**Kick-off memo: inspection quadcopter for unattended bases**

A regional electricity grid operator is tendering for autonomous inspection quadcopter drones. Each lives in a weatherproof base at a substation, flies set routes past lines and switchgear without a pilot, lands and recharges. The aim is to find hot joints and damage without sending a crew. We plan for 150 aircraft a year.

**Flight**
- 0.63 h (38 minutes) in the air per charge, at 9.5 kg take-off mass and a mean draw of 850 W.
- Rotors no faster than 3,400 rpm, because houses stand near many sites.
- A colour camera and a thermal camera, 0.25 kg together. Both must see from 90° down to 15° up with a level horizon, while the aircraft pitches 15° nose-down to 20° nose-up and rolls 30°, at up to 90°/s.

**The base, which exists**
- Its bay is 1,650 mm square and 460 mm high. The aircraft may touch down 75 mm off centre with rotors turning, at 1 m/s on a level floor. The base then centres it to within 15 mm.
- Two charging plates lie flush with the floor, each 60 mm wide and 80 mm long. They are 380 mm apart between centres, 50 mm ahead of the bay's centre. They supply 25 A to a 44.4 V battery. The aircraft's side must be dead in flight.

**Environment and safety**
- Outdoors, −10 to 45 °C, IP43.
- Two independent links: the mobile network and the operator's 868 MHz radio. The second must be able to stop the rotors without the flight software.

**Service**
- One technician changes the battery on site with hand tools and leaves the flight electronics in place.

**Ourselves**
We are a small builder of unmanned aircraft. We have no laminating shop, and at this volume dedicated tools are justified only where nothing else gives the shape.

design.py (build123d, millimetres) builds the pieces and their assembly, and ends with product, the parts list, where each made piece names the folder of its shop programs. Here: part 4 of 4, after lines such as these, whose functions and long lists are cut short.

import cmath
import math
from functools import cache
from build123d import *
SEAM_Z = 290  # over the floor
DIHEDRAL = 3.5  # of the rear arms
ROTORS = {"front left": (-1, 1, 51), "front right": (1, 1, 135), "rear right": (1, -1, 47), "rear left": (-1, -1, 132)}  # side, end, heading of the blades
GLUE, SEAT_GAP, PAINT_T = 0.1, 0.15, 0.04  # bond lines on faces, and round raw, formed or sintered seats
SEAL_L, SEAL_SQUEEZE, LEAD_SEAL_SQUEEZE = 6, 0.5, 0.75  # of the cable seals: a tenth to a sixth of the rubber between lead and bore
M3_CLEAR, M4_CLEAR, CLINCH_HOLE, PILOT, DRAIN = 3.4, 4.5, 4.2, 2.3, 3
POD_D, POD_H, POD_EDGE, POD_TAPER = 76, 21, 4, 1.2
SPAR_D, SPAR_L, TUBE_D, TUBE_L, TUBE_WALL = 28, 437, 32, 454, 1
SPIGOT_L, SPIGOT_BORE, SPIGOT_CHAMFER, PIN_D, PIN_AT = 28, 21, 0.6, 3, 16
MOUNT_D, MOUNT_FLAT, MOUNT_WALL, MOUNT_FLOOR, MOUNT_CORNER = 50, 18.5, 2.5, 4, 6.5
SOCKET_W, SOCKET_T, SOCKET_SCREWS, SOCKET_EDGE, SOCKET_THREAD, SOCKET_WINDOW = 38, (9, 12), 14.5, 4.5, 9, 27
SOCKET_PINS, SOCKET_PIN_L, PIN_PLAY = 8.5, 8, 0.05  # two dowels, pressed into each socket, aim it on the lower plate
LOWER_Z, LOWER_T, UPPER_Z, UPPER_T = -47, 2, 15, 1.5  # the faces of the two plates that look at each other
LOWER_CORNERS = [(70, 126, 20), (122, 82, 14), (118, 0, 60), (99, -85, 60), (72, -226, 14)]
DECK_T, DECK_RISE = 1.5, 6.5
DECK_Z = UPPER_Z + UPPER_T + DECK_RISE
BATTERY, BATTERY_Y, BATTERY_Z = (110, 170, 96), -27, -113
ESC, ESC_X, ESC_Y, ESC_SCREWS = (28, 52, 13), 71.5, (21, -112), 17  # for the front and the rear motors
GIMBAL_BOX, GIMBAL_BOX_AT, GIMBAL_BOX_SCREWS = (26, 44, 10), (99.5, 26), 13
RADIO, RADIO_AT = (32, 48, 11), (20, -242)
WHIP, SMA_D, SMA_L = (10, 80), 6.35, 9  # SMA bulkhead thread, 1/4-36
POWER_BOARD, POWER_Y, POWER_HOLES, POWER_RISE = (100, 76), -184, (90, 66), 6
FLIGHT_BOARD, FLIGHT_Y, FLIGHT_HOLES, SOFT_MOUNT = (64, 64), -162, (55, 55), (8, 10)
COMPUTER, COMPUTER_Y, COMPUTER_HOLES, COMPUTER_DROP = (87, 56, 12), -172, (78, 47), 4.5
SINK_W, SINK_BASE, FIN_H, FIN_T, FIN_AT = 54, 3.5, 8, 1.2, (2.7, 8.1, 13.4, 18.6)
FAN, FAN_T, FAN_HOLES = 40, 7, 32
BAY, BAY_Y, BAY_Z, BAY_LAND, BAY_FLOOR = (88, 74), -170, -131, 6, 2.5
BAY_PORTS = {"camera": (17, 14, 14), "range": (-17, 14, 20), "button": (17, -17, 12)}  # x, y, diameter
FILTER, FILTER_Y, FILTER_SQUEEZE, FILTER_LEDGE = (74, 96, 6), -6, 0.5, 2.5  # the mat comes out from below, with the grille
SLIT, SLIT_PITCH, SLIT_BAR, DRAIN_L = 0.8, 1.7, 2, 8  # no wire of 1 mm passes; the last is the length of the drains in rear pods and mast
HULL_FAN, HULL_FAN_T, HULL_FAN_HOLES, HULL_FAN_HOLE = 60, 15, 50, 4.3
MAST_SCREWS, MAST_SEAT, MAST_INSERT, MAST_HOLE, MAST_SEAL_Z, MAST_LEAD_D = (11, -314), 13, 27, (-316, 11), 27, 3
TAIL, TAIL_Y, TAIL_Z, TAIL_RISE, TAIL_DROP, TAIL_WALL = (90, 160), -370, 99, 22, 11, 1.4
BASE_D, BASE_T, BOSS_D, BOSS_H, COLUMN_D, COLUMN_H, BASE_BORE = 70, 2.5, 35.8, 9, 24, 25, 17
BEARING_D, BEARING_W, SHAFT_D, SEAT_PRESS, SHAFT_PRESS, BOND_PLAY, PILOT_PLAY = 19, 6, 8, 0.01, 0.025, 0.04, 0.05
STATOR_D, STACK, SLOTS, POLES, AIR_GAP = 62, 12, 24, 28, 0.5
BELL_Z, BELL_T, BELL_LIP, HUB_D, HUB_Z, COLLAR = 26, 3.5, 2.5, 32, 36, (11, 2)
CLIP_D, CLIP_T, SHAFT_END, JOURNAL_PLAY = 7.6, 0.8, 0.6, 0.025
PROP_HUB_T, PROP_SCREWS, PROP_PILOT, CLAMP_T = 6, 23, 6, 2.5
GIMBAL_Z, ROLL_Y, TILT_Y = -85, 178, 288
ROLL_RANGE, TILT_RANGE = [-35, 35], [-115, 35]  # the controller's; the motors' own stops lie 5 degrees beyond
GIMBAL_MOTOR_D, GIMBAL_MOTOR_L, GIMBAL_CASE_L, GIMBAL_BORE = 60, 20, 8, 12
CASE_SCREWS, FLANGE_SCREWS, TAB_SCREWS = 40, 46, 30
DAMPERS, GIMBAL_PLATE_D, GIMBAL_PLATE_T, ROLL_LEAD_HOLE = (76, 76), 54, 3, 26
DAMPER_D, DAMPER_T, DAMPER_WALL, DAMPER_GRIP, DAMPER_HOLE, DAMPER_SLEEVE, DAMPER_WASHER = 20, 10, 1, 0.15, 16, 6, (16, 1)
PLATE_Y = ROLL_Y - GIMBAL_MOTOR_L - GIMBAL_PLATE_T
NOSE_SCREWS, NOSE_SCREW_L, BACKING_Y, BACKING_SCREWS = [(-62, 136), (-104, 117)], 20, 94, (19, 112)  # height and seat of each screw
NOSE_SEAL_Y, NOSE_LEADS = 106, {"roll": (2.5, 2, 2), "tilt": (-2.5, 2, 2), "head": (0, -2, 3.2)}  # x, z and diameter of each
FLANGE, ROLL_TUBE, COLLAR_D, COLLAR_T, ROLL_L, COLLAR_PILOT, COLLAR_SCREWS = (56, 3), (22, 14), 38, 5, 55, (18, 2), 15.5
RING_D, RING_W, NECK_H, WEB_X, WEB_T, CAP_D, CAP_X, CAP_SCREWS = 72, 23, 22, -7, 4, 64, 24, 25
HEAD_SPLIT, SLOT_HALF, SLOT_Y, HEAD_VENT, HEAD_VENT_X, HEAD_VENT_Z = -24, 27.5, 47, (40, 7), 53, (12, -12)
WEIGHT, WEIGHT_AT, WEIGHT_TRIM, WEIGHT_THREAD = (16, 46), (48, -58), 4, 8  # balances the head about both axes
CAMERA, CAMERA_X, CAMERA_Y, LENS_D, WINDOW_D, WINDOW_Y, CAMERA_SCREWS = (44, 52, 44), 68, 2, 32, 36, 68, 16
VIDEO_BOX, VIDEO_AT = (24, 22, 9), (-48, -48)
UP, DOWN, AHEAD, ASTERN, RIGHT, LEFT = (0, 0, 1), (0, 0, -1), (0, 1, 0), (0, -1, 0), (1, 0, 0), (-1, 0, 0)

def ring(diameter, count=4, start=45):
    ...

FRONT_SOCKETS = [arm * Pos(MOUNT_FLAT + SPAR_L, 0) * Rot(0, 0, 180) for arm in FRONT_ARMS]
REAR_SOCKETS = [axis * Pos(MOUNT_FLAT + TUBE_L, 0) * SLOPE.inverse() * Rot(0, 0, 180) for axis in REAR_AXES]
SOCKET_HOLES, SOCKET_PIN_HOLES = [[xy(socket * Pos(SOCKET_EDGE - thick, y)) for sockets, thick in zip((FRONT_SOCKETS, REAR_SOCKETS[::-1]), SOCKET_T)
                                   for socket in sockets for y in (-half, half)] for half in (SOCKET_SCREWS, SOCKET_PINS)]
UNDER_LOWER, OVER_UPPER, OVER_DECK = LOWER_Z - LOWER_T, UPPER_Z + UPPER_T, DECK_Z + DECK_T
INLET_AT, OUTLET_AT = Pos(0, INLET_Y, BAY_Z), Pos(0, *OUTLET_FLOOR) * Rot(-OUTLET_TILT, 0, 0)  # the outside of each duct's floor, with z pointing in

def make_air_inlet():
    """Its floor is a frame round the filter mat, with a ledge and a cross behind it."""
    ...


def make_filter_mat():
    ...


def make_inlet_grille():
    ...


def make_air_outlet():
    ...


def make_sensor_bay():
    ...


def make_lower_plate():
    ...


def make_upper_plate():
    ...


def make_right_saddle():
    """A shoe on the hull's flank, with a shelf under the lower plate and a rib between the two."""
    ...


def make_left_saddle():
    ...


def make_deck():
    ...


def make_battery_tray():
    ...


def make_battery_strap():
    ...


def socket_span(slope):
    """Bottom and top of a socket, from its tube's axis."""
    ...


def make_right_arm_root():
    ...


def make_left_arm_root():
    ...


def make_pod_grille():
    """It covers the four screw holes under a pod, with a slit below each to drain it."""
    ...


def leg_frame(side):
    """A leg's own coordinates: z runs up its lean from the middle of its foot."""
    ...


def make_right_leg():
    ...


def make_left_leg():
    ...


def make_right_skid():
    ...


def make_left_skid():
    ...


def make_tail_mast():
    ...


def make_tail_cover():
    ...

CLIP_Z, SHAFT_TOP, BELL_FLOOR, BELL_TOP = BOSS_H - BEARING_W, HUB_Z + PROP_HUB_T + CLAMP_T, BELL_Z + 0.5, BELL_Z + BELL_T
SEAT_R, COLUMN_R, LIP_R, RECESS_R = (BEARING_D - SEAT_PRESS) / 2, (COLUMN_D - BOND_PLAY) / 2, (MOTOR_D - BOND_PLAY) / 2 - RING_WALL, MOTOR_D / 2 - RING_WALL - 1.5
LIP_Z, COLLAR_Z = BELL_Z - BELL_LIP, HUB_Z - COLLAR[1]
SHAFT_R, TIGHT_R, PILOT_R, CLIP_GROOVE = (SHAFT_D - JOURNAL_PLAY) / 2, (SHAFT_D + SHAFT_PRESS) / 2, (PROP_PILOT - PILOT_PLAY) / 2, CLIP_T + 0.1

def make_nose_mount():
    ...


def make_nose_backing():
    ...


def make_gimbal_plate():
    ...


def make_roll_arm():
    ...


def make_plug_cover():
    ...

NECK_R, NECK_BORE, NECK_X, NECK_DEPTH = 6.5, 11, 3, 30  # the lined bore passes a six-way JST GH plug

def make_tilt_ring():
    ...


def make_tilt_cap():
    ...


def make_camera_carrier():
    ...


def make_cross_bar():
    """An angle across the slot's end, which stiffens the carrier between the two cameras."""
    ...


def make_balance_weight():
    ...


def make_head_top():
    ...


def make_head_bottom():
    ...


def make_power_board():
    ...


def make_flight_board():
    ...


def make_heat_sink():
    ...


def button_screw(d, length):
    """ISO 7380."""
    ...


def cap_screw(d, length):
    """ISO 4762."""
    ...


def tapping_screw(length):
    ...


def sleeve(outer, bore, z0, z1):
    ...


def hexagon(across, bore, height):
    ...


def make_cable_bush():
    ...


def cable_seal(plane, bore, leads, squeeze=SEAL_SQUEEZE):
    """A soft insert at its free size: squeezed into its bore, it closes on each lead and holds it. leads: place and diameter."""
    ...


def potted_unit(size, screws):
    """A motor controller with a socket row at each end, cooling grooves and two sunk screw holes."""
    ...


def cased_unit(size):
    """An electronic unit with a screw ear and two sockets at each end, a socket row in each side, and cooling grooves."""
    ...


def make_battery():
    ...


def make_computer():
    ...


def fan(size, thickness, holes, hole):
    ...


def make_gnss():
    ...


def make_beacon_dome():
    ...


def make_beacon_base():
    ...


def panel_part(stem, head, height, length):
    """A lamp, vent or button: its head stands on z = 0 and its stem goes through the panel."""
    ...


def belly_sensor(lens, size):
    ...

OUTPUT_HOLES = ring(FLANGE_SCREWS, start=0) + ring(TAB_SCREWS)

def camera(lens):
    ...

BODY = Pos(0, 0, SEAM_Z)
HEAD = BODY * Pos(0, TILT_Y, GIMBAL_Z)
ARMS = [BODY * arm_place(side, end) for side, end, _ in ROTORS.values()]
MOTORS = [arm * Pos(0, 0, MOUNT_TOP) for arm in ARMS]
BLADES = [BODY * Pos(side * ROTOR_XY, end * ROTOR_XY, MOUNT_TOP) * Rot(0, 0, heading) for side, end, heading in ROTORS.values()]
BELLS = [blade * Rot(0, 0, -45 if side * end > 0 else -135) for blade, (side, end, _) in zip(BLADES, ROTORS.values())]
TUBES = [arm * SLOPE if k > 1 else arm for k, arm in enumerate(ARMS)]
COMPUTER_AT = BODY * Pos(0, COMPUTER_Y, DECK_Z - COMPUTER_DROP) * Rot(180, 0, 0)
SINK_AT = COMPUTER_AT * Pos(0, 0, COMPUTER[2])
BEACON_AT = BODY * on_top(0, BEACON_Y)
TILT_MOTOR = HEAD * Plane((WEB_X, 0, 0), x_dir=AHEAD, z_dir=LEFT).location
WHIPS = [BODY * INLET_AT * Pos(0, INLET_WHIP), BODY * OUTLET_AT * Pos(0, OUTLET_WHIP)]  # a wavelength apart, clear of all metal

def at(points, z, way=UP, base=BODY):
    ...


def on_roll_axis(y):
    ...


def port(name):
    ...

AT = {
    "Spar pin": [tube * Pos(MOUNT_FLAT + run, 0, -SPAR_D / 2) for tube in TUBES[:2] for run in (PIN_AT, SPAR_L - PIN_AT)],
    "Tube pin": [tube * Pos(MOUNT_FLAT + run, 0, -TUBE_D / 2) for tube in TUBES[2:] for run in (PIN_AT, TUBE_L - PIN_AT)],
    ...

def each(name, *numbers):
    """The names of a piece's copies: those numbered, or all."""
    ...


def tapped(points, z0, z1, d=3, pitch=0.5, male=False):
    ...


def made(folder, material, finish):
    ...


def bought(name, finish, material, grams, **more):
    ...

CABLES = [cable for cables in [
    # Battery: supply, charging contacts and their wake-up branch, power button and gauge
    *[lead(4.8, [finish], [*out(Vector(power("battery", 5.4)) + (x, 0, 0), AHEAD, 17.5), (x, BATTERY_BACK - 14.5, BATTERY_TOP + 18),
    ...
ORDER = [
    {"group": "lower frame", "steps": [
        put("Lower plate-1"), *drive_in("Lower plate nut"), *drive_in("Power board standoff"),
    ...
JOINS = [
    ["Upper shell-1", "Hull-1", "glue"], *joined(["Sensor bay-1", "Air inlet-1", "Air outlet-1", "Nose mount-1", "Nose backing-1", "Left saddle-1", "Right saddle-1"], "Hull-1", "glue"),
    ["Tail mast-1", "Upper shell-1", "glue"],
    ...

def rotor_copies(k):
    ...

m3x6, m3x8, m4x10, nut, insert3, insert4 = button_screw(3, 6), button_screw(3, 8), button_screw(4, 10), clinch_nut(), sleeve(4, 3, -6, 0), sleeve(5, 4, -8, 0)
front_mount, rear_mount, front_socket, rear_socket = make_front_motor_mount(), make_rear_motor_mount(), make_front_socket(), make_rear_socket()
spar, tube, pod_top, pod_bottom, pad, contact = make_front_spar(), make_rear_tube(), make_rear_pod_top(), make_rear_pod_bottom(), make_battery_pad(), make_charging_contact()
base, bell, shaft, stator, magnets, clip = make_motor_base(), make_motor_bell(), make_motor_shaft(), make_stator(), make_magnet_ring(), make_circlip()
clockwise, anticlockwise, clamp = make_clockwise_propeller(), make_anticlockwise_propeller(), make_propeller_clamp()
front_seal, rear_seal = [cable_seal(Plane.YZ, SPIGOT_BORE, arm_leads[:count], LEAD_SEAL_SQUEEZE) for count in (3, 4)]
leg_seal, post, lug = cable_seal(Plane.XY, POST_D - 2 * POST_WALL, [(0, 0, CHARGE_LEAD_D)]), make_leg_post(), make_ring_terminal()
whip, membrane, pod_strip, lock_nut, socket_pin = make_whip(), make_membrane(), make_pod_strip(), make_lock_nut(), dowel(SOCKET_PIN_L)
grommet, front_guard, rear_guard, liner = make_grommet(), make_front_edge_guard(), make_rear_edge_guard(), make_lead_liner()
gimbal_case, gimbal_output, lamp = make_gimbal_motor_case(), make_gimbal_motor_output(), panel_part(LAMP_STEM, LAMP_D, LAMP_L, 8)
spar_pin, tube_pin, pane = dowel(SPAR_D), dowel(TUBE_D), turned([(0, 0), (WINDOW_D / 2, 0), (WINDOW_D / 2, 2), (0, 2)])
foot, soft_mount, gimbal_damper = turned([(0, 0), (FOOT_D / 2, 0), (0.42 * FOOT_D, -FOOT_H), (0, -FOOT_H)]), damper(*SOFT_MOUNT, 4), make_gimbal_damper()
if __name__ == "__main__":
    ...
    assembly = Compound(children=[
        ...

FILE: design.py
        *[p * m3x8 for p in AT["Hatch screw"]],  # Hatch screw
        BEACON_AT * make_beacon_base(),  # Beacon base-1
        BEACON_AT * Pos(0, 0, 3) * make_beacon_dome(),  # Beacon dome-1
        BODY * make_sensor_bay(),  # Sensor bay-1
        *[p * belly_sensor(BAY_PORTS["camera"][2], (22, 22, 14)) for p in at(port("camera"), BAY_Z + BAY_FLOOR)],  # Landing camera
        *[p * belly_sensor(BAY_PORTS["range"][2], (26, 23, 18)) for p in at(port("range"), BAY_Z + BAY_FLOOR)],  # Range finder
        *[p * panel_part(12, 16, 3, 18) for p in at(port("button"), BAY_Z, DOWN)],  # Power button
        *[p * hexagon(15, 12, 3) for p in AT["Panel nut"]],  # Panel nut
        BODY * make_air_inlet(),  # Air inlet-1
        BODY * INLET_AT * Pos(0, FILTER_Y) * make_filter_mat(),  # Filter mat-1
        BODY * INLET_AT * make_inlet_grille(),  # Inlet grille-1
        *[p * tapping_screw(9.5) for p in AT["Grille screw"]],  # Grille screw
        BODY * make_air_outlet(),  # Air outlet-1
        BODY * OUTLET_AT * Pos(0, 0, BAY_FLOOR) * fan(HULL_FAN, HULL_FAN_T, HULL_FAN_HOLES, HULL_FAN_HOLE),  # Hull fan-1
        *[p * button_screw(4, 25) for p in AT["Hull fan screw"]],  # Hull fan screw
        *[p * lock_nut for p in AT["Hull fan nut"]],  # Hull fan nut
        WHIPS[0] * whip,  # Radio antenna-1
        WHIPS[1] * whip,  # Modem antenna-1
        *[p * hexagon(8, SMA_D, 2) for p in AT["Antenna nut"]],  # Antenna nut
        BODY * Pos(0, 0, UNDER_LOWER) * make_lower_plate(),  # Lower plate-1
        BODY * Pos(0, 0, UPPER_Z) * make_upper_plate(),  # Upper plate-1
        *[p * grommet for p in AT["Grommet"]],  # Grommet
        *[p * front_guard for p in AT["Front edge guard"]],  # Front edge guard
        *[p * rear_guard for p in AT["Rear edge guard"]],  # Rear edge guard
        BODY * make_left_saddle(),  # Left saddle-1
        BODY * make_right_saddle(),  # Right saddle-1
        *[p * insert3 for p in AT["Saddle insert"]],  # Saddle insert
        *[p * m3x8 for p in AT["Saddle screw"]],  # Saddle screw
        *[BODY * p * front_socket for p in FRONT_SOCKETS],  # Front socket
        *[BODY * p * rear_socket for p in REAR_SOCKETS[::-1]],  # Rear socket
        *[p * socket_pin for p in AT["Socket pin"]],  # Socket pin
        *[p * m4x10 for p in AT["Socket screw, thread lock"]],  # Socket screw, thread lock
        *[p * hexagon(5.5, 3, UPPER_Z - LOWER_Z) for p in AT["Pillar"]],  # Pillar
        *[p * m3x8 for p in AT["Pillar screw"]],  # Pillar screw
        *[p * nut for p in AT["Lower plate nut"]],  # Lower plate nut
        *[p * nut for p in AT["Upper plate nut"]],  # Upper plate nut
        BODY * Pos(0, BATTERY_Y) * make_battery_tray(),  # Battery tray-1
        *[p * nut for p in AT["Tray nut"]],  # Tray nut
        *[p * m3x6 for p in AT["Tray screw"]],  # Tray screw
        *[p * pad for p in AT["Battery pad"]],  # Battery pad
        BODY * Pos(0, BATTERY_Y, BATTERY_Z) * make_battery(),  # Battery-1
        BODY * Pos(0, BATTERY_Y) * make_battery_strap(),  # Battery strap-1
        *[p * m3x6 for p in AT["Strap screw"]],  # Strap screw
        *[p * potted_unit(ESC, ESC_SCREWS) for p in AT["Speed controller"]],  # Speed controller
        *[p * m3x6 for p in AT["Speed controller screw"]],  # Speed controller screw
        BODY * Pos(*GIMBAL_BOX_AT, OVER_UPPER) * potted_unit(GIMBAL_BOX, GIMBAL_BOX_SCREWS),  # Gimbal controller-1
        *[p * m3x6 for p in AT["Gimbal controller screw"]],  # Gimbal controller screw
        BODY * Pos(0, POWER_Y, LOWER_Z + POWER_RISE) * make_power_board(),  # Power board-1
        *[p * sleeve(CLINCH_HOLE, 3, 0, LOWER_T + POWER_RISE) for p in AT["Power board standoff"]],  # Power board standoff
        *[p * m3x6 for p in AT["Power board screw"]],  # Power board screw
        BODY * Pos(0, 0, DECK_Z) * make_deck(),  # Deck-1
        *[p * sleeve(CLINCH_HOLE, 3, 0, UPPER_T + DECK_RISE) for p in AT["Deck standoff"]],  # Deck standoff
        *[p * m3x6 for p in AT["Deck screw"]],  # Deck screw
        *[p * nut for p in AT["Deck nut"]],  # Deck nut
        BODY * Pos(0, FLIGHT_Y, OVER_DECK + SOFT_MOUNT[1]) * make_flight_board(),  # Flight board-1
        *[p * soft_mount for p in AT["Soft mount"]],  # Soft mount
        *[p * m3x6 for p in AT["Flight board screw"]],  # Flight board screw
        BODY * Pos(-RADIO_AT[0], RADIO_AT[1], OVER_DECK) * cased_unit(RADIO),  # Modem-1
        BODY * Pos(*RADIO_AT, OVER_DECK) * cased_unit(RADIO),  # Backup radio-1
        *[p * m3x6 for p in AT["Radio screw"]],  # Radio screw
        COMPUTER_AT * make_computer(),  # Vision computer-1
        SINK_AT * make_heat_sink(),  # Heat sink-1
        SINK_AT * Pos(0, 0, SINK_BASE + FIN_H) * fan(FAN, FAN_T, FAN_HOLES, M3_CLEAR),  # Fan-1
        *[p * sleeve(CLINCH_HOLE, 3, 0, DECK_T + COMPUTER_DROP) for p in AT["Computer standoff"]],  # Computer standoff
        *[p * cap_screw(3, 20) for p in AT["Computer screw"]],  # Computer screw
        *[p * cap_screw(3, 18) for p in AT["Fan screw"]],  # Fan screw
        BODY * leg_frame(-1) * make_left_leg(),  # Left leg-1
        BODY * leg_frame(1) * make_right_leg(),  # Right leg-1
        BODY * make_left_skid(),  # Left skid-1
        BODY * make_right_skid(),  # Right skid-1
        *[p * tapping_screw(9.5) for p in AT["Skid screw"]],  # Skid screw
        *[p * insert4 for p in AT["Leg insert"]],  # Leg insert
        *[p * post for p in AT["Leg post"]],  # Leg post
        *[p * leg_seal for p in AT["Leg seal"]],  # Leg seal
        *[p * m4x10 for p in AT["Leg screw"]],  # Leg screw
        *[p * foot for p in AT["Foot"]],  # Foot
        *[p * contact for p in AT["Charging contact"]],  # Charging contact
        *[p * insert3 for p in AT["Contact insert"]],  # Contact insert
        *[p * m3x6 for p in AT["Contact screw"]],  # Contact screw
        *[p * lug for p in AT["Charging contact"]],  # Ring terminal
        *[p * button_screw(4, 8) for p in AT["Terminal screw"]],  # Terminal screw
        *[p * lock_nut for p in AT["Terminal nut"]],  # Terminal nut
        BODY * make_tail_mast(),  # Tail mast-1
        BODY * make_tail_cover(),  # Tail cover-1
        BODY * Pos(0, MAST_HOLE[0], MAST_SEAL_Z) * cable_seal(Plane.XY, MAST_HOLE[1], [(0, 0, MAST_LEAD_D)]),  # Mast seal-1
        BODY * Pos(0, TAIL_Y, TAIL_Z) * make_gnss(),  # Satellite receiver-1
        *[p * tapping_screw(9.5) for p in AT["Receiver screw"]],  # Receiver screw
        *[p * tapping_screw(9.5) for p in AT["Tail screw"]],  # Tail screw
        *[p * insert3 for p in AT["Mast insert"]],  # Mast insert
        *[p * cap_screw(3, 20) for p in AT["Mast screw"]],  # Mast screw
        *[p * Pos(MOUNT_FLAT, 0) * spar for p in TUBES[:2]],  # Front spar
        *[p * Pos(MOUNT_FLAT, 0) * tube for p in TUBES[2:]],  # Rear tube
        *[p * front_mount for p in ARMS[:2]],  # Front motor mount
        *[p * rear_mount for p in ARMS[2:]],  # Rear motor mount
        *[p * spar_pin for p in AT["Spar pin"]],  # Spar pin
        *[p * tube_pin for p in AT["Tube pin"]],  # Tube pin
        *[p * front_seal for p in AT["Front lead seal"]],  # Front lead seal
        *[p * rear_seal for p in AT["Rear lead seal"]],  # Rear lead seal
        *[p * liner for p in AT["Lead liner"]],  # Lead liner
        BODY * make_left_arm_root(),  # Left arm root-1
        BODY * make_right_arm_root(),  # Right arm root-1
        *[p * pod_top for p in ARMS[2:]],  # Rear pod top
        *[p * pod_bottom for p in ARMS[2:]],  # Rear pod bottom
        *[p * Pos(0, 0, -POD_H - GLUE) * make_pod_grille() for p in ARMS],  # Pod grille
        *[p * lamp for p in AT["Navigation lamp"]],  # Navigation lamp
        *[p * base for p in MOTORS],  # Motor base
        *[p * Pos(0, 0, BOSS_H) * stator for p in MOTORS],  # Stator
        *[p * sleeve(BEARING_D, 11.6, 0, BEARING_W) for p in AT["Bearing"]],  # Bearing outer ring
        *[p * sleeve(11.5, SHAFT_D, 0, BEARING_W) for p in AT["Bearing"]],  # Bearing inner ring
        *[p * cap_screw(4, 10) for p in AT["Motor screw, thread lock"]],  # Motor screw, thread lock
        *[p * bell for p in BELLS],  # Motor bell
        *[p * shaft for p in BELLS],  # Motor shaft
        *[p * magnets for p in BELLS],  # Magnet ring
        *[p * sleeve(11.4, 8.2, COLUMN_H, BELL_FLOOR) for p in BELLS],  # Wave washer
        *[p * Pos(0, 0, CLIP_Z) * clip for p in BELLS],  # Circlip
        *[p * Pos(0, 0, HUB_Z + PROP_HUB_T / 2) * clockwise for p in BLADES[::2]],  # Clockwise propeller
        *[p * Pos(0, 0, HUB_Z + PROP_HUB_T / 2) * anticlockwise for p in BLADES[1::2]],  # Anticlockwise propeller
        *[p * Pos(0, 0, HUB_Z + PROP_HUB_T) * clamp for p in BLADES],  # Propeller clamp
        *[p * cap_screw(3, 16) for p in AT["Propeller screw, thread lock"]],  # Propeller screw, thread lock
        BODY * make_nose_backing(),  # Nose backing-1
        BODY * Pos(0, NOSE_SEAL_Y + SEAL_L, GIMBAL_Z) * cable_seal(Plane.XZ, GIMBAL_BORE, NOSE_LEADS.values()),  # Nose seal-1
        *[p * insert3 for p in AT["Backing insert"]],  # Backing insert
        *[p * m3x8 for p in AT["Backing screw"]],  # Backing screw
        *[p * insert4 for p in AT["Nose insert"]],  # Nose insert
        BODY * make_nose_mount(),  # Nose mount-1
        *[p * cap_screw(4, NOSE_SCREW_L) for p in AT["Nose screw"]],  # Nose screw
        *[p * insert4 for p in AT["Damper insert"]],  # Damper insert
        *[p * gimbal_damper for p in AT["Gimbal damper"]],  # Gimbal damper
        on_roll_axis(PLATE_Y) * make_gimbal_plate(),  # Gimbal plate-1
        *[p * sleeve(DAMPER_SLEEVE, 4.3, 0, GIMBAL_PLATE_T + 2 * DAMPER_T) for p in AT["Damper sleeve"]],  # Damper sleeve
        *[p * sleeve(DAMPER_WASHER[0], 4.3, 0, DAMPER_WASHER[1]) for p in AT["Damper washer"]],  # Damper washer
        *[p * button_screw(4, 30) for p in AT["Damper screw"]],  # Damper screw
        on_roll_axis(ROLL_Y - GIMBAL_MOTOR_L) * gimbal_case,  # Roll motor case-1
        on_roll_axis(ROLL_Y - GIMBAL_MOTOR_L) * gimbal_output,  # Roll motor output-1
        *[p * m3x8 for p in AT["Roll motor screw"]],  # Roll motor screw
        on_roll_axis(ROLL_Y) * make_roll_arm(),  # Roll arm-1
        *[p * m3x8 for p in AT["Flange screw"]],  # Flange screw
        on_roll_axis(ROLL_Y + FLANGE[1]) * make_plug_cover(),  # Plug cover-1
        *[p * cap_screw(3, 16) for p in AT["Plug cover screw"]],  # Plug cover screw
        HEAD * make_tilt_ring(),  # Tilt ring-1
        AT["Neck liner"][0] * sleeve(NECK_BORE - GLUE, NECK_BORE - 1, -22, 0),  # Neck liner-1
        *[p * cap_screw(3, 10) for p in AT["Collar screw"]],  # Collar screw
        TILT_MOTOR * Rot(0, 0, 45) * gimbal_case,  # Tilt motor case-1
        TILT_MOTOR * gimbal_output,  # Tilt motor output-1
        *[p * m3x8 for p in AT["Tilt motor screw"]],  # Tilt motor screw
        HEAD * Plane.YZ.location * make_tilt_cap(),  # Tilt cap-1
        *[p * cap_screw(3, 20) for p in AT["Tilt cap screw"]],  # Tilt cap screw
        HEAD * make_camera_carrier(),  # Camera carrier-1
        AT["Cable bush"][0] * make_cable_bush(),  # Cable bush-1
        *[p * m3x8 for p in AT["Carrier screw, thread lock"]],  # Carrier screw, thread lock
        HEAD * Pos(-CAMERA_X, CAMERA_Y, HEAD_SPLIT) * camera(LENS_D),  # Colour camera-1
        HEAD * Pos(CAMERA_X, CAMERA_Y, HEAD_SPLIT) * camera(LENS_D - 2),  # Thermal camera-1
        *[p * m3x8 for p in AT["Camera screw, thread lock"]],  # Camera screw, thread lock
        HEAD * Pos(*VIDEO_AT, HEAD_SPLIT) * cased_unit(VIDEO_BOX),  # Video board-1
        *[p * nut for p in AT["Carrier nut"]],  # Carrier nut
        *[p * m3x8 for p in AT["Video board screw"]],  # Video board screw
        HEAD * make_cross_bar(),  # Cross bar-1
        *[p * m3x8 for p in AT["Cross bar screw"]],  # Cross bar screw
        HEAD * Pos(*WEIGHT_AT, HEAD_SPLIT) * make_balance_weight(),  # Balance weight-1
        *[p * m4x10 for p in AT["Weight screw, thread lock"]],  # Weight screw, thread lock
        HEAD * make_head_top(),  # Head top-1
        HEAD * make_head_bottom(),  # Head bottom-1
        *[p * membrane for p in AT["Vent membrane"]],  # Vent membrane
        AT["Window"][0] * pane,  # Glass window-1
        AT["Window"][1] * pane,  # Germanium window-1
        *[p * tapping_screw(13) for p in AT["Head screw"]],  # Head screw
    ])

    WHITE, BLUE, BLACK, ALLOY, SHEET = "#dcdcd4 paint", "#22384a paint", "#1b1b1a anodised", "aluminium 6061-T6", "aluminium 5052-H32"
    MOTOR_SET = "frameless brushless outrunner motor 6212, 24 slots 28 poles, 100 rpm/V, 44.4 V 19 A, 1.8 N m peak, sensorless"
    GIMBAL_MOTOR = "hollow-shaft direct-drive brushless gimbal motor 60 x 20, 12 V 1.5 A, 0.3 N m peak, with magnetic encoder, two ball bearings and end stops"
    PROPELLER = "two-blade cored carbon propeller 26 x 11 inch with solid hub, balanced to G6.3, 4 x M3 on 23"
    TUBE = "braided carbon tube, fibres at 35 degrees, 30 GPa along and 25 GPa in shear, sold cut and drilled"
    EDGING = "self-adhesive rubber edging for 1.5 mm sheet, U 4 x 3.5"
    STAINLESS = {"finish": "stainless steel", "material": "stainless steel 304"}
    BEACON = "LED strobe beacon 36 mm, 12 V 2 W, IP67"
    CASE_THREADS, OUTPUT_THREADS = tapped(ring(CASE_SCREWS, start=0), 0, 6), tapped(OUTPUT_HOLES, GIMBAL_MOTOR_L, GIMBAL_MOTOR_L - 6)
    SMA_THREAD = tapped([(0, 0)], 0, SMA_L, SMA_D, 0.7, True)
    CAMERA_THREADS = tapped([(0, -CAMERA_SCREWS), (0, CAMERA_SCREWS)], 0, 6)
    # Machine screws that name no thread lock carry a dry nylon locking patch, which leaves the plastics alone
    STANDARD = {
        "ISO7380 M3x6": ["Tray screw", "Strap screw", "Speed controller screw", "Gimbal controller screw", "Power board screw", "Deck screw", "Flight board screw",
                         "Radio screw", "Contact screw"],
        "ISO7380 M3x8": ["Pillar screw", "Saddle screw", "Backing screw", "Roll motor screw", "Flange screw", "Tilt motor screw", "Carrier screw, thread lock",
                         "Camera screw, thread lock", "Video board screw", "Cross bar screw"],
        "ISO7380 M4x10": ["Socket screw, thread lock", "Leg screw", "Weight screw, thread lock"],
        "ISO4762 M3x10": ["Collar screw"], "ISO4762 M3x16": ["Propeller screw, thread lock", "Plug cover screw"],
        "ISO4762 M3x18": ["Fan screw"], "ISO4762 M3x20": ["Computer screw", "Mast screw", "Tilt cap screw"], "ISO4762 M4x10": ["Motor screw, thread lock"],
        "ISO4762 M4x20": ["Nose screw"], "ISO7380 M4x8": ["Terminal screw"], "ISO7380 M4x25": ["Hull fan screw"], "ISO7380 M4x30": ["Damper screw"],
        "ISO10511 M4": ["Terminal nut", "Hull fan nut"],
        "TAPPING 2.9x9.5": ["Tail screw", "Receiver screw", "Skid screw", "Grille screw"], "TAPPING 2.9x13": ["Head screw"],
        "INSERT M3x6": ["Hatch insert", "Contact insert", "Mast insert", "Backing insert", "Saddle insert"], "INSERT M4x8": ["Leg insert", "Nose insert", "Damper insert"],
        "CLINCH M3": ["Lower plate nut", "Upper plate nut", "Tray nut", "Deck nut", "Carrier nut"], "STANDOFF M3x8": ["Power board standoff", "Deck standoff"],
        "STANDOFF M3x6": ["Computer standoff"], "ISO2338 3x28": ["Spar pin"], "ISO2338 3x32": ["Tube pin"], "ISO2338 3x8": ["Socket pin"], "FOOT 20x3": ["Foot"],
        "BEARING 698": ["Bearing outer ring", "Bearing inner ring"]}
    product = {
        "name": "Autonomous inspection quadcopter drone, outdoor",
        "yearly": 150,
        "pieces": {
            **{name: made(name.lower().replace(" ", "_"), material, finish) for material, finish, names in [
                ("PC-ABS", WHITE, ["Hull", "Upper shell", "Hatch"]),
                ("PA12", WHITE, ["Left leg", "Right leg", "Left skid", "Right skid", "Tail mast", "Tail cover", "Head top", "Head bottom", "Sensor bay", "Air inlet", "Air outlet"]),
                ("PA12", BLUE, ["Left arm root", "Right arm root", "Rear pod top", "Rear pod bottom"]),
                ("PA12", "white plastic", ["Flank strip", "Tail strip", "Nose strip", "Leading strip", "Trailing strip", "Pod strip", "Front hatch frame", "Rear hatch frame",
                                           "Left saddle", "Right saddle", "Inlet grille"]),
                ("PA12", "black plastic", ["Nose backing", "Nose mount", "Plug cover", "Tilt cap", "Pod grille"]),
                (ALLOY, "aluminium", ["Front socket", "Rear socket", "Motor bell"]),
                ("aluminium 7075-T6", "aluminium", ["Leg post"]),
                (ALLOY, BLACK, ["Lower plate", "Upper plate", "Deck", "Front motor mount", "Rear motor mount", "Motor base", "Propeller clamp",
                                                    "Gimbal plate", "Roll arm", "Tilt ring"]),
                (SHEET, BLACK, ["Battery tray", "Battery strap", "Camera carrier", "Cross bar"]),
                ("aluminium 6063-T6", BLACK, ["Heat sink"]),
                ("stainless steel 303", "stainless steel", ["Motor shaft", "Balance weight"]),
                ("phosphor bronze", "gold", ["Charging contact"]),
                ("foam", "black foam", ["Battery pad"]),
                ("FR4", "green", ["Power board", "Flight board"])] for name in names},
            **{name: {"bought": size, **(STAINLESS if size.startswith(("ISO", "TAPPING", "CLINCH", "STANDOFF", "BEARING")) else {})} for size, names in STANDARD.items() for name in names},
            "Clockwise propeller": bought(f"{PROPELLER}, clockwise", "#191a14 plastic", "carbon fibre", 62),
            "Anticlockwise propeller": bought(f"{PROPELLER}, anticlockwise", "#191a14 plastic", "carbon fibre", 62),
            "Front spar": bought(f"{TUBE}, 28 x 26 x 437", "black plastic", "carbon fibre", 57),
            "Rear tube": bought(f"{TUBE}, 32 x 30 x 454, lacquered", BLUE, "carbon fibre", 71),
            "Filter mat": bought("washable polyester filter mat, class G3, 74 x 96 x 6", "white foam", "foam", 1.2),
            "Grommet": bought("open push-in rubber grommet for a hole of 16 in 1.5 mm sheet, bore 12", "black rubber", "rubber EPDM", 0.9),
            "Front edge guard": bought(f"{EDGING}, cut to 30", "black rubber", "rubber EPDM", 0.4),
            "Rear edge guard": bought(f"{EDGING}, cut to 18", "black rubber", "rubber EPDM", 0.2),
            "Lead liner": bought("silicone sleeve 12 x 0.7, cut to 9", "black rubber", "silicone", 0.3),
            "Hatch screw": {"bought": "ISO7380 M3x8", "finish": "blackened steel", "material": "stainless steel 304"},
            "Hatch gasket": bought("extra-soft closed-cell silicone foam strip 3.5 x 3, 10 kPa at a quarter squeezed, self-adhesive, cut to length", "grey rubber", "foam", 4),
            "Front lead seal": bought("three-hole cable sealing insert 22.5 x 6, slit", "black rubber", "silicone", 3),
            "Rear lead seal": bought("four-hole cable sealing insert 22.5 x 6, slit", "black rubber", "silicone", 3),
            "Nose seal": bought("three-hole cable sealing insert 13 x 6, slit", "black rubber", "silicone", 1),
            "Mast seal": bought("one-hole cable sealing insert 12 x 6, for a lead of 3, slit", "black rubber", "silicone", 0.8),
            "Leg seal": bought("one-hole cable sealing insert 13 x 6, for a lead of 3.6, slit", "black rubber", "silicone", 1),
            "Cable bush": bought("flanged cable bush 14 x 11", "black rubber", "silicone", 0.3),
            "Neck liner": bought("nylon cable sleeve 11 x 10, cut to 22", "black plastic", "PA6", 0.4),
            "Pillar": bought("hexagon spacer M3 x 62, aluminium, hollow, tapped at both ends", "aluminium", ALLOY, 3,
                             threads=tapped([(0, 0)], 0, 10) + tapped([(0, 0)], UPPER_Z - LOWER_Z, UPPER_Z - LOWER_Z - 10)),
            "Panel nut": bought("panel nut M12x1, nylon", "black plastic", "PA6", 1, threads=tapped([(0, 0)], 0, 3, 12, 1)),
            "Vent membrane": bought("self-adhesive water-repellent polyester vent membrane 45 x 37, black, IP67", "black plastic", "PET", 0.3),
            "Hull fan": bought("fan 60 x 60 x 15, 12 V 2 W, 11 l/s, 80 Pa, IP55", "black plastic", "PBT-GF30", 45),
            "Radio antenna": bought("868 MHz whip antenna with sealed SMA bulkhead base", "black plastic", "TPE", 9, threads=SMA_THREAD),
            "Modem antenna": bought("LTE whip antenna with sealed SMA bulkhead base", "black plastic", "TPE", 9, threads=SMA_THREAD),
            "Antenna nut": bought("SMA bulkhead nut 1/4-36", "stainless steel", "stainless steel 304", 0.4, threads=tapped([(0, 0)], 0, 2, SMA_D, 0.7)),
            "Ring terminal": bought("right-angle crimp ring terminal M4, 12 AWG, 40 A, tinned", "tin", "copper", 1.5),
            "Power button": bought("sealed push button M12x1, 48 V 0.5 A, IP67", "black plastic", "PA6", 6, threads=tapped([(0, 0)], 0, -18, 12, 1, True)),
            "Beacon base": bought(BEACON, "light grey plastic", "PC", 12, threads=tapped([(0, 0)], 0, -8, 12, 1, True)),
            "Beacon dome": bought(BEACON, "clear", "PC", 3),
            "Navigation lamp": bought("LED navigation lamp 15 mm, 12 V 0.5 W, IP67", "black plastic", "PC", 4),
            "Soft mount": bought("silicone vibration mount 8 x 10, M3 stud and thread", "grey rubber", "silicone", 1,
                                 threads=tapped([(0, 0)], 0, -4, male=True) + tapped([(0, 0)], SOFT_MOUNT[1], SOFT_MOUNT[1] - 5)),
            "Gimbal damper": bought("hollow silicone damping bush 20 across, free height 13, 25 Shore A, 3 N/mm along and 0.8 N/mm across", "black rubber", "silicone", 1.2),
            "Damper sleeve": bought("spacer sleeve 6 x 4.3 x 23", "stainless steel", "stainless steel 304", 2.5),
            "Damper washer": bought("mudguard washer 4.3 x 16 x 1", "stainless steel", "stainless steel 304", 1.5),
            "Stator": bought(MOTOR_SET, "#3c2416 paint", "electrical steel M270-35A", 135),
            "Magnet ring": bought(MOTOR_SET, "blackened steel", "steel C45", 90),
            "Wave washer": bought("shaft wave spring washer 8.2 x 11.4, free height 2", "stainless steel", "stainless spring steel 301", 0.1, flexible=True),
            "Circlip": bought("circlip DIN 471 8 x 0.8, stainless", "stainless steel", "stainless spring steel 301", 0.2, flexible=True),
            "Battery": bought("lithium-ion battery pack 12S 44.4 V 16 Ah 710 Wh, with high-side protection and balancing board, SMBus gauge, fuse, thermistor, "
                              "and a switched charge port that precharges a flat pack",
                              "dark grey plastic", "PC-ABS", 3700),
            "Speed controller": bought("brushless motor speed controller, 12S 60 A, sensorless, field-oriented, with settable limits of current, speed and braking voltage, telemetry, potted", BLACK, ALLOY, 45),
            "Gimbal controller": bought("two-axis brushless gimbal controller, 12 V 3 A, potted", "black plastic", "ABS", 20),
            "Vision computer": bought("embedded graphics module on carrier board, 12 V 15 W", "aluminium", ALLOY, 110),
            "Fan": bought("fan 40 x 40 x 7, 5 V 0.5 W", "black plastic", "PBT-GF30", 10),
            "Modem": bought("LTE modem with SMA socket, 5 V 2 W", "grey plastic", "ABS", 22),
            "Backup radio": bought("868 MHz telemetry radio with SAW filter, SMA socket and motor-cut output, 5 V 1 W", "blue plastic", "ABS", 19),
            "Satellite receiver": bought("GNSS antenna, receiver and compass module, 5 V 0.5 W", "black plastic", "ABS", 32),
            "Landing camera": bought("sealed downward camera module, 5 V 1 W", "black plastic", "ABS", 10),
            "Range finder": bought("sealed laser range finder 12 m, 5 V 0.6 W", "black plastic", "ABS", 11),
            "Roll motor case": bought(GIMBAL_MOTOR, BLACK, ALLOY, 85, threads=CASE_THREADS),
            "Roll motor output": bought(GIMBAL_MOTOR, BLACK, ALLOY, 65, threads=OUTPUT_THREADS),
            "Tilt motor case": bought(GIMBAL_MOTOR, BLACK, ALLOY, 85, threads=CASE_THREADS),
            "Tilt motor output": bought(GIMBAL_MOTOR, BLACK, ALLOY, 65, threads=OUTPUT_THREADS),
            "Colour camera": bought("HD colour block camera, 12 V 3 W", BLACK, ALLOY, 125, threads=CAMERA_THREADS),
            "Thermal camera": bought("thermal camera core 640 x 512 with 19 mm lens, 5 V 1.2 W", BLACK, ALLOY, 115, threads=CAMERA_THREADS),
            "Video board": bought("video link and inertial sensor module, 12 V 1 W", "black plastic", "ABS", 10),
            "Glass window": bought("coated glass window 36 x 2", "clear", "glass", 5),
            "Germanium window": bought("coated germanium window 36 x 2", "#2a2733 paint", "glass", 11),
        },
        "bodies": {
            "airframe": ["Hull-1"],
            **{f"{name} rotor": rotor_copies(k) for k, name in enumerate(ROTORS, 1)},
            "gimbal arm": ["Roll motor output-1", "Roll arm-1", "Plug cover-1", "Tilt ring-1", "Neck liner-1", "Tilt motor case-1", "Tilt cap-1",
                           *[c for name in ("Flange screw", "Plug cover screw", "Collar screw", "Tilt motor screw", "Tilt cap screw") for c in each(name)]],
            "camera head": ["Tilt motor output-1", "Camera carrier-1", "Colour camera-1", "Thermal camera-1", "Video board-1", "Head top-1", "Head bottom-1", "Glass window-1",
                            "Germanium window-1", "Cross bar-1", "Cable bush-1", "Balance weight-1", *each("Weight screw, thread lock"), *each("Vent membrane"),
                            *[c for name in ("Carrier screw, thread lock", "Carrier nut", "Camera screw, thread lock", "Video board screw", "Cross bar screw", "Head screw") for c in each(name)]],
        },
        "joins": JOINS,
        "joints": [
            *[{"name": name, "type": "hinge", "on": "airframe", "moves": f"{name} rotor", "at": list((place * Pos(0, 0, BOSS_H + STACK / 2)).position), "axis": UP}
              for name, place in zip(ROTORS, MOTORS)],
            {"name": "roll", "type": "hinge", "on": "airframe", "moves": "gimbal arm", "at": [0, ROLL_Y - GIMBAL_MOTOR_L / 2, SEAM_Z + GIMBAL_Z], "axis": AHEAD, "range": ROLL_RANGE},
            {"name": "tilt", "type": "hinge", "on": "gimbal arm", "moves": "camera head", "at": [WEB_X - GIMBAL_MOTOR_L / 2, TILT_Y, SEAM_Z + GIMBAL_Z], "axis": RIGHT, "range": TILT_RANGE},
        ],
        "drives": [
            *[{"joint": name, "by": [f"Stator-{k}", f"Magnet ring-{k}"], "rated": 1.2, "peak": 1.8, "speed": 20400, "brake": False} for k, name in enumerate(ROTORS, 1)],
            *[{"joint": name.lower(), "by": [f"{name} motor case-1", f"{name} motor output-1"], "rated": 0.2, "peak": 0.3, "speed": 100, "brake": False} for name in ("Roll", "Tilt")],
        ],
        "tools": [{"on": "Camera carrier-1", "at": [0, TILT_Y + SLOT_Y - 4, SEAM_Z + GIMBAL_Z + HEAD_SPLIT], "payload_kg": 0.25}],
        "balances": True,

        "tolerances": {
            "Motor base": {"general": "ISO 2768-mK", "datums": [[0, COLUMN_R, 0], [SEAT_R, 0, CLIP_Z + BEARING_W / 2]],
                           "features": [*[{"at": [SEAT_R, 0, z - BEARING_W / 2], "size": "JS7", "ra": 0.8} for z in (BOSS_H, COLUMN_H)],
                                        {"at": [COLUMN_R, 0, BOSS_H + STACK / 2], "size": "js7", "position": 0.03}]},
            "Motor bell": {"general": "ISO 2768-mK", "datums": [[SHAFT_D, SHAFT_D, HUB_Z], [SHAFT_D / 2, 0, BELL_TOP]],
                           "features": [{"at": [SHAFT_D / 2, 0, BELL_TOP], "size": "H6"}, {"at": [LIP_R, 0, BELL_Z - 1], "size": "js7", "position": 0.03}]},
            "Motor shaft": {"general": "ISO 2768-mK", "datums": [[SHAFT_R + 1, 0, COLLAR_Z], [SHAFT_R, 0, BOSS_H]],
                            "features": [*[{"at": [r, 0, z], "size": "js6", "ra": 0.8} for r, z in ((SHAFT_R, BOSS_H), (TIGHT_R, BELL_TOP))],
                                         {"at": [PILOT_R, 0, HUB_Z + PROP_HUB_T / 2], "size": "js8", "position": 0.03},
                                         {"at": [CLIP_D / 2, 0, CLIP_Z - CLIP_GROOVE / 2], "size": "h10"}]},  # DIN 471
            "Lower plate": {"general": "ISO 2768-mK", "datums": [[0, LOWER_CORNERS[0][1] - 3, LOWER_T], *[[x, y, LOWER_T / 2] for x, y in SOCKET_PIN_HOLES[0:3:2]]],
                            "features": [{"at": [x, y, LOWER_T / 2], "size": "H7", "position": 0.03} for x, y in SOCKET_PIN_HOLES]},
            **{f"{end} socket": {"general": "ISO 2768-mK", "datums": [[SOCKET_EDGE - thick, 0, foot], [0, SOCKET_W / 2 - 1, 0], [SPIGOT_L / 4, tube / 2 - TUBE_WALL - SEAT_GAP, 0]],
                                 "features": [{"at": [SOCKET_EDGE - thick, y, foot + 2], "size": "H7", "position": 0.03} for y in (-SOCKET_PINS, SOCKET_PINS)]}
               for end, thick, tube, (foot, _) in zip(("Front", "Rear"), SOCKET_T, (SPAR_D, TUBE_D), (socket_span(0), socket_span(DIHEDRAL)))},
        },
        "cables": CABLES,
        "order": ORDER,
        "show": [
            {"move": {**{name: side * end * turn for name, (side, end, _) in ROTORS.items()}, "tilt": tilt, "roll": roll}, "seconds": seconds, "steady": True}
            for turn, tilt, roll, seconds in [(360, 0, 0, 1), (1440, -105, 0, 1.7), (2520, -45, 30, 1.3), (3600, -45, -30, 1.3), (4680, 30, 0, 1.3), (5040, 0, 0, 0.6)]],
        "spec": {"grams": 9500, "volts": 44.4, "watts": 850, "run_hours": 0.63, "ip": 43, "rpm": 3400, "use": "outdoor", "celsius": [-10, 45],
                 "flows": [{"of": "air", "bar": 0.0004, "in": list((BODY * INLET_AT * Pos(FILTER[0] / 4, FILTER_Y + FILTER[1] / 4, FILTER[2] + 3)).position),
                            "out": list((BODY * OUTLET_AT * Pos(0, 20, 2 * BAY_FLOOR)).position), "bore": SLIT}]},
    }
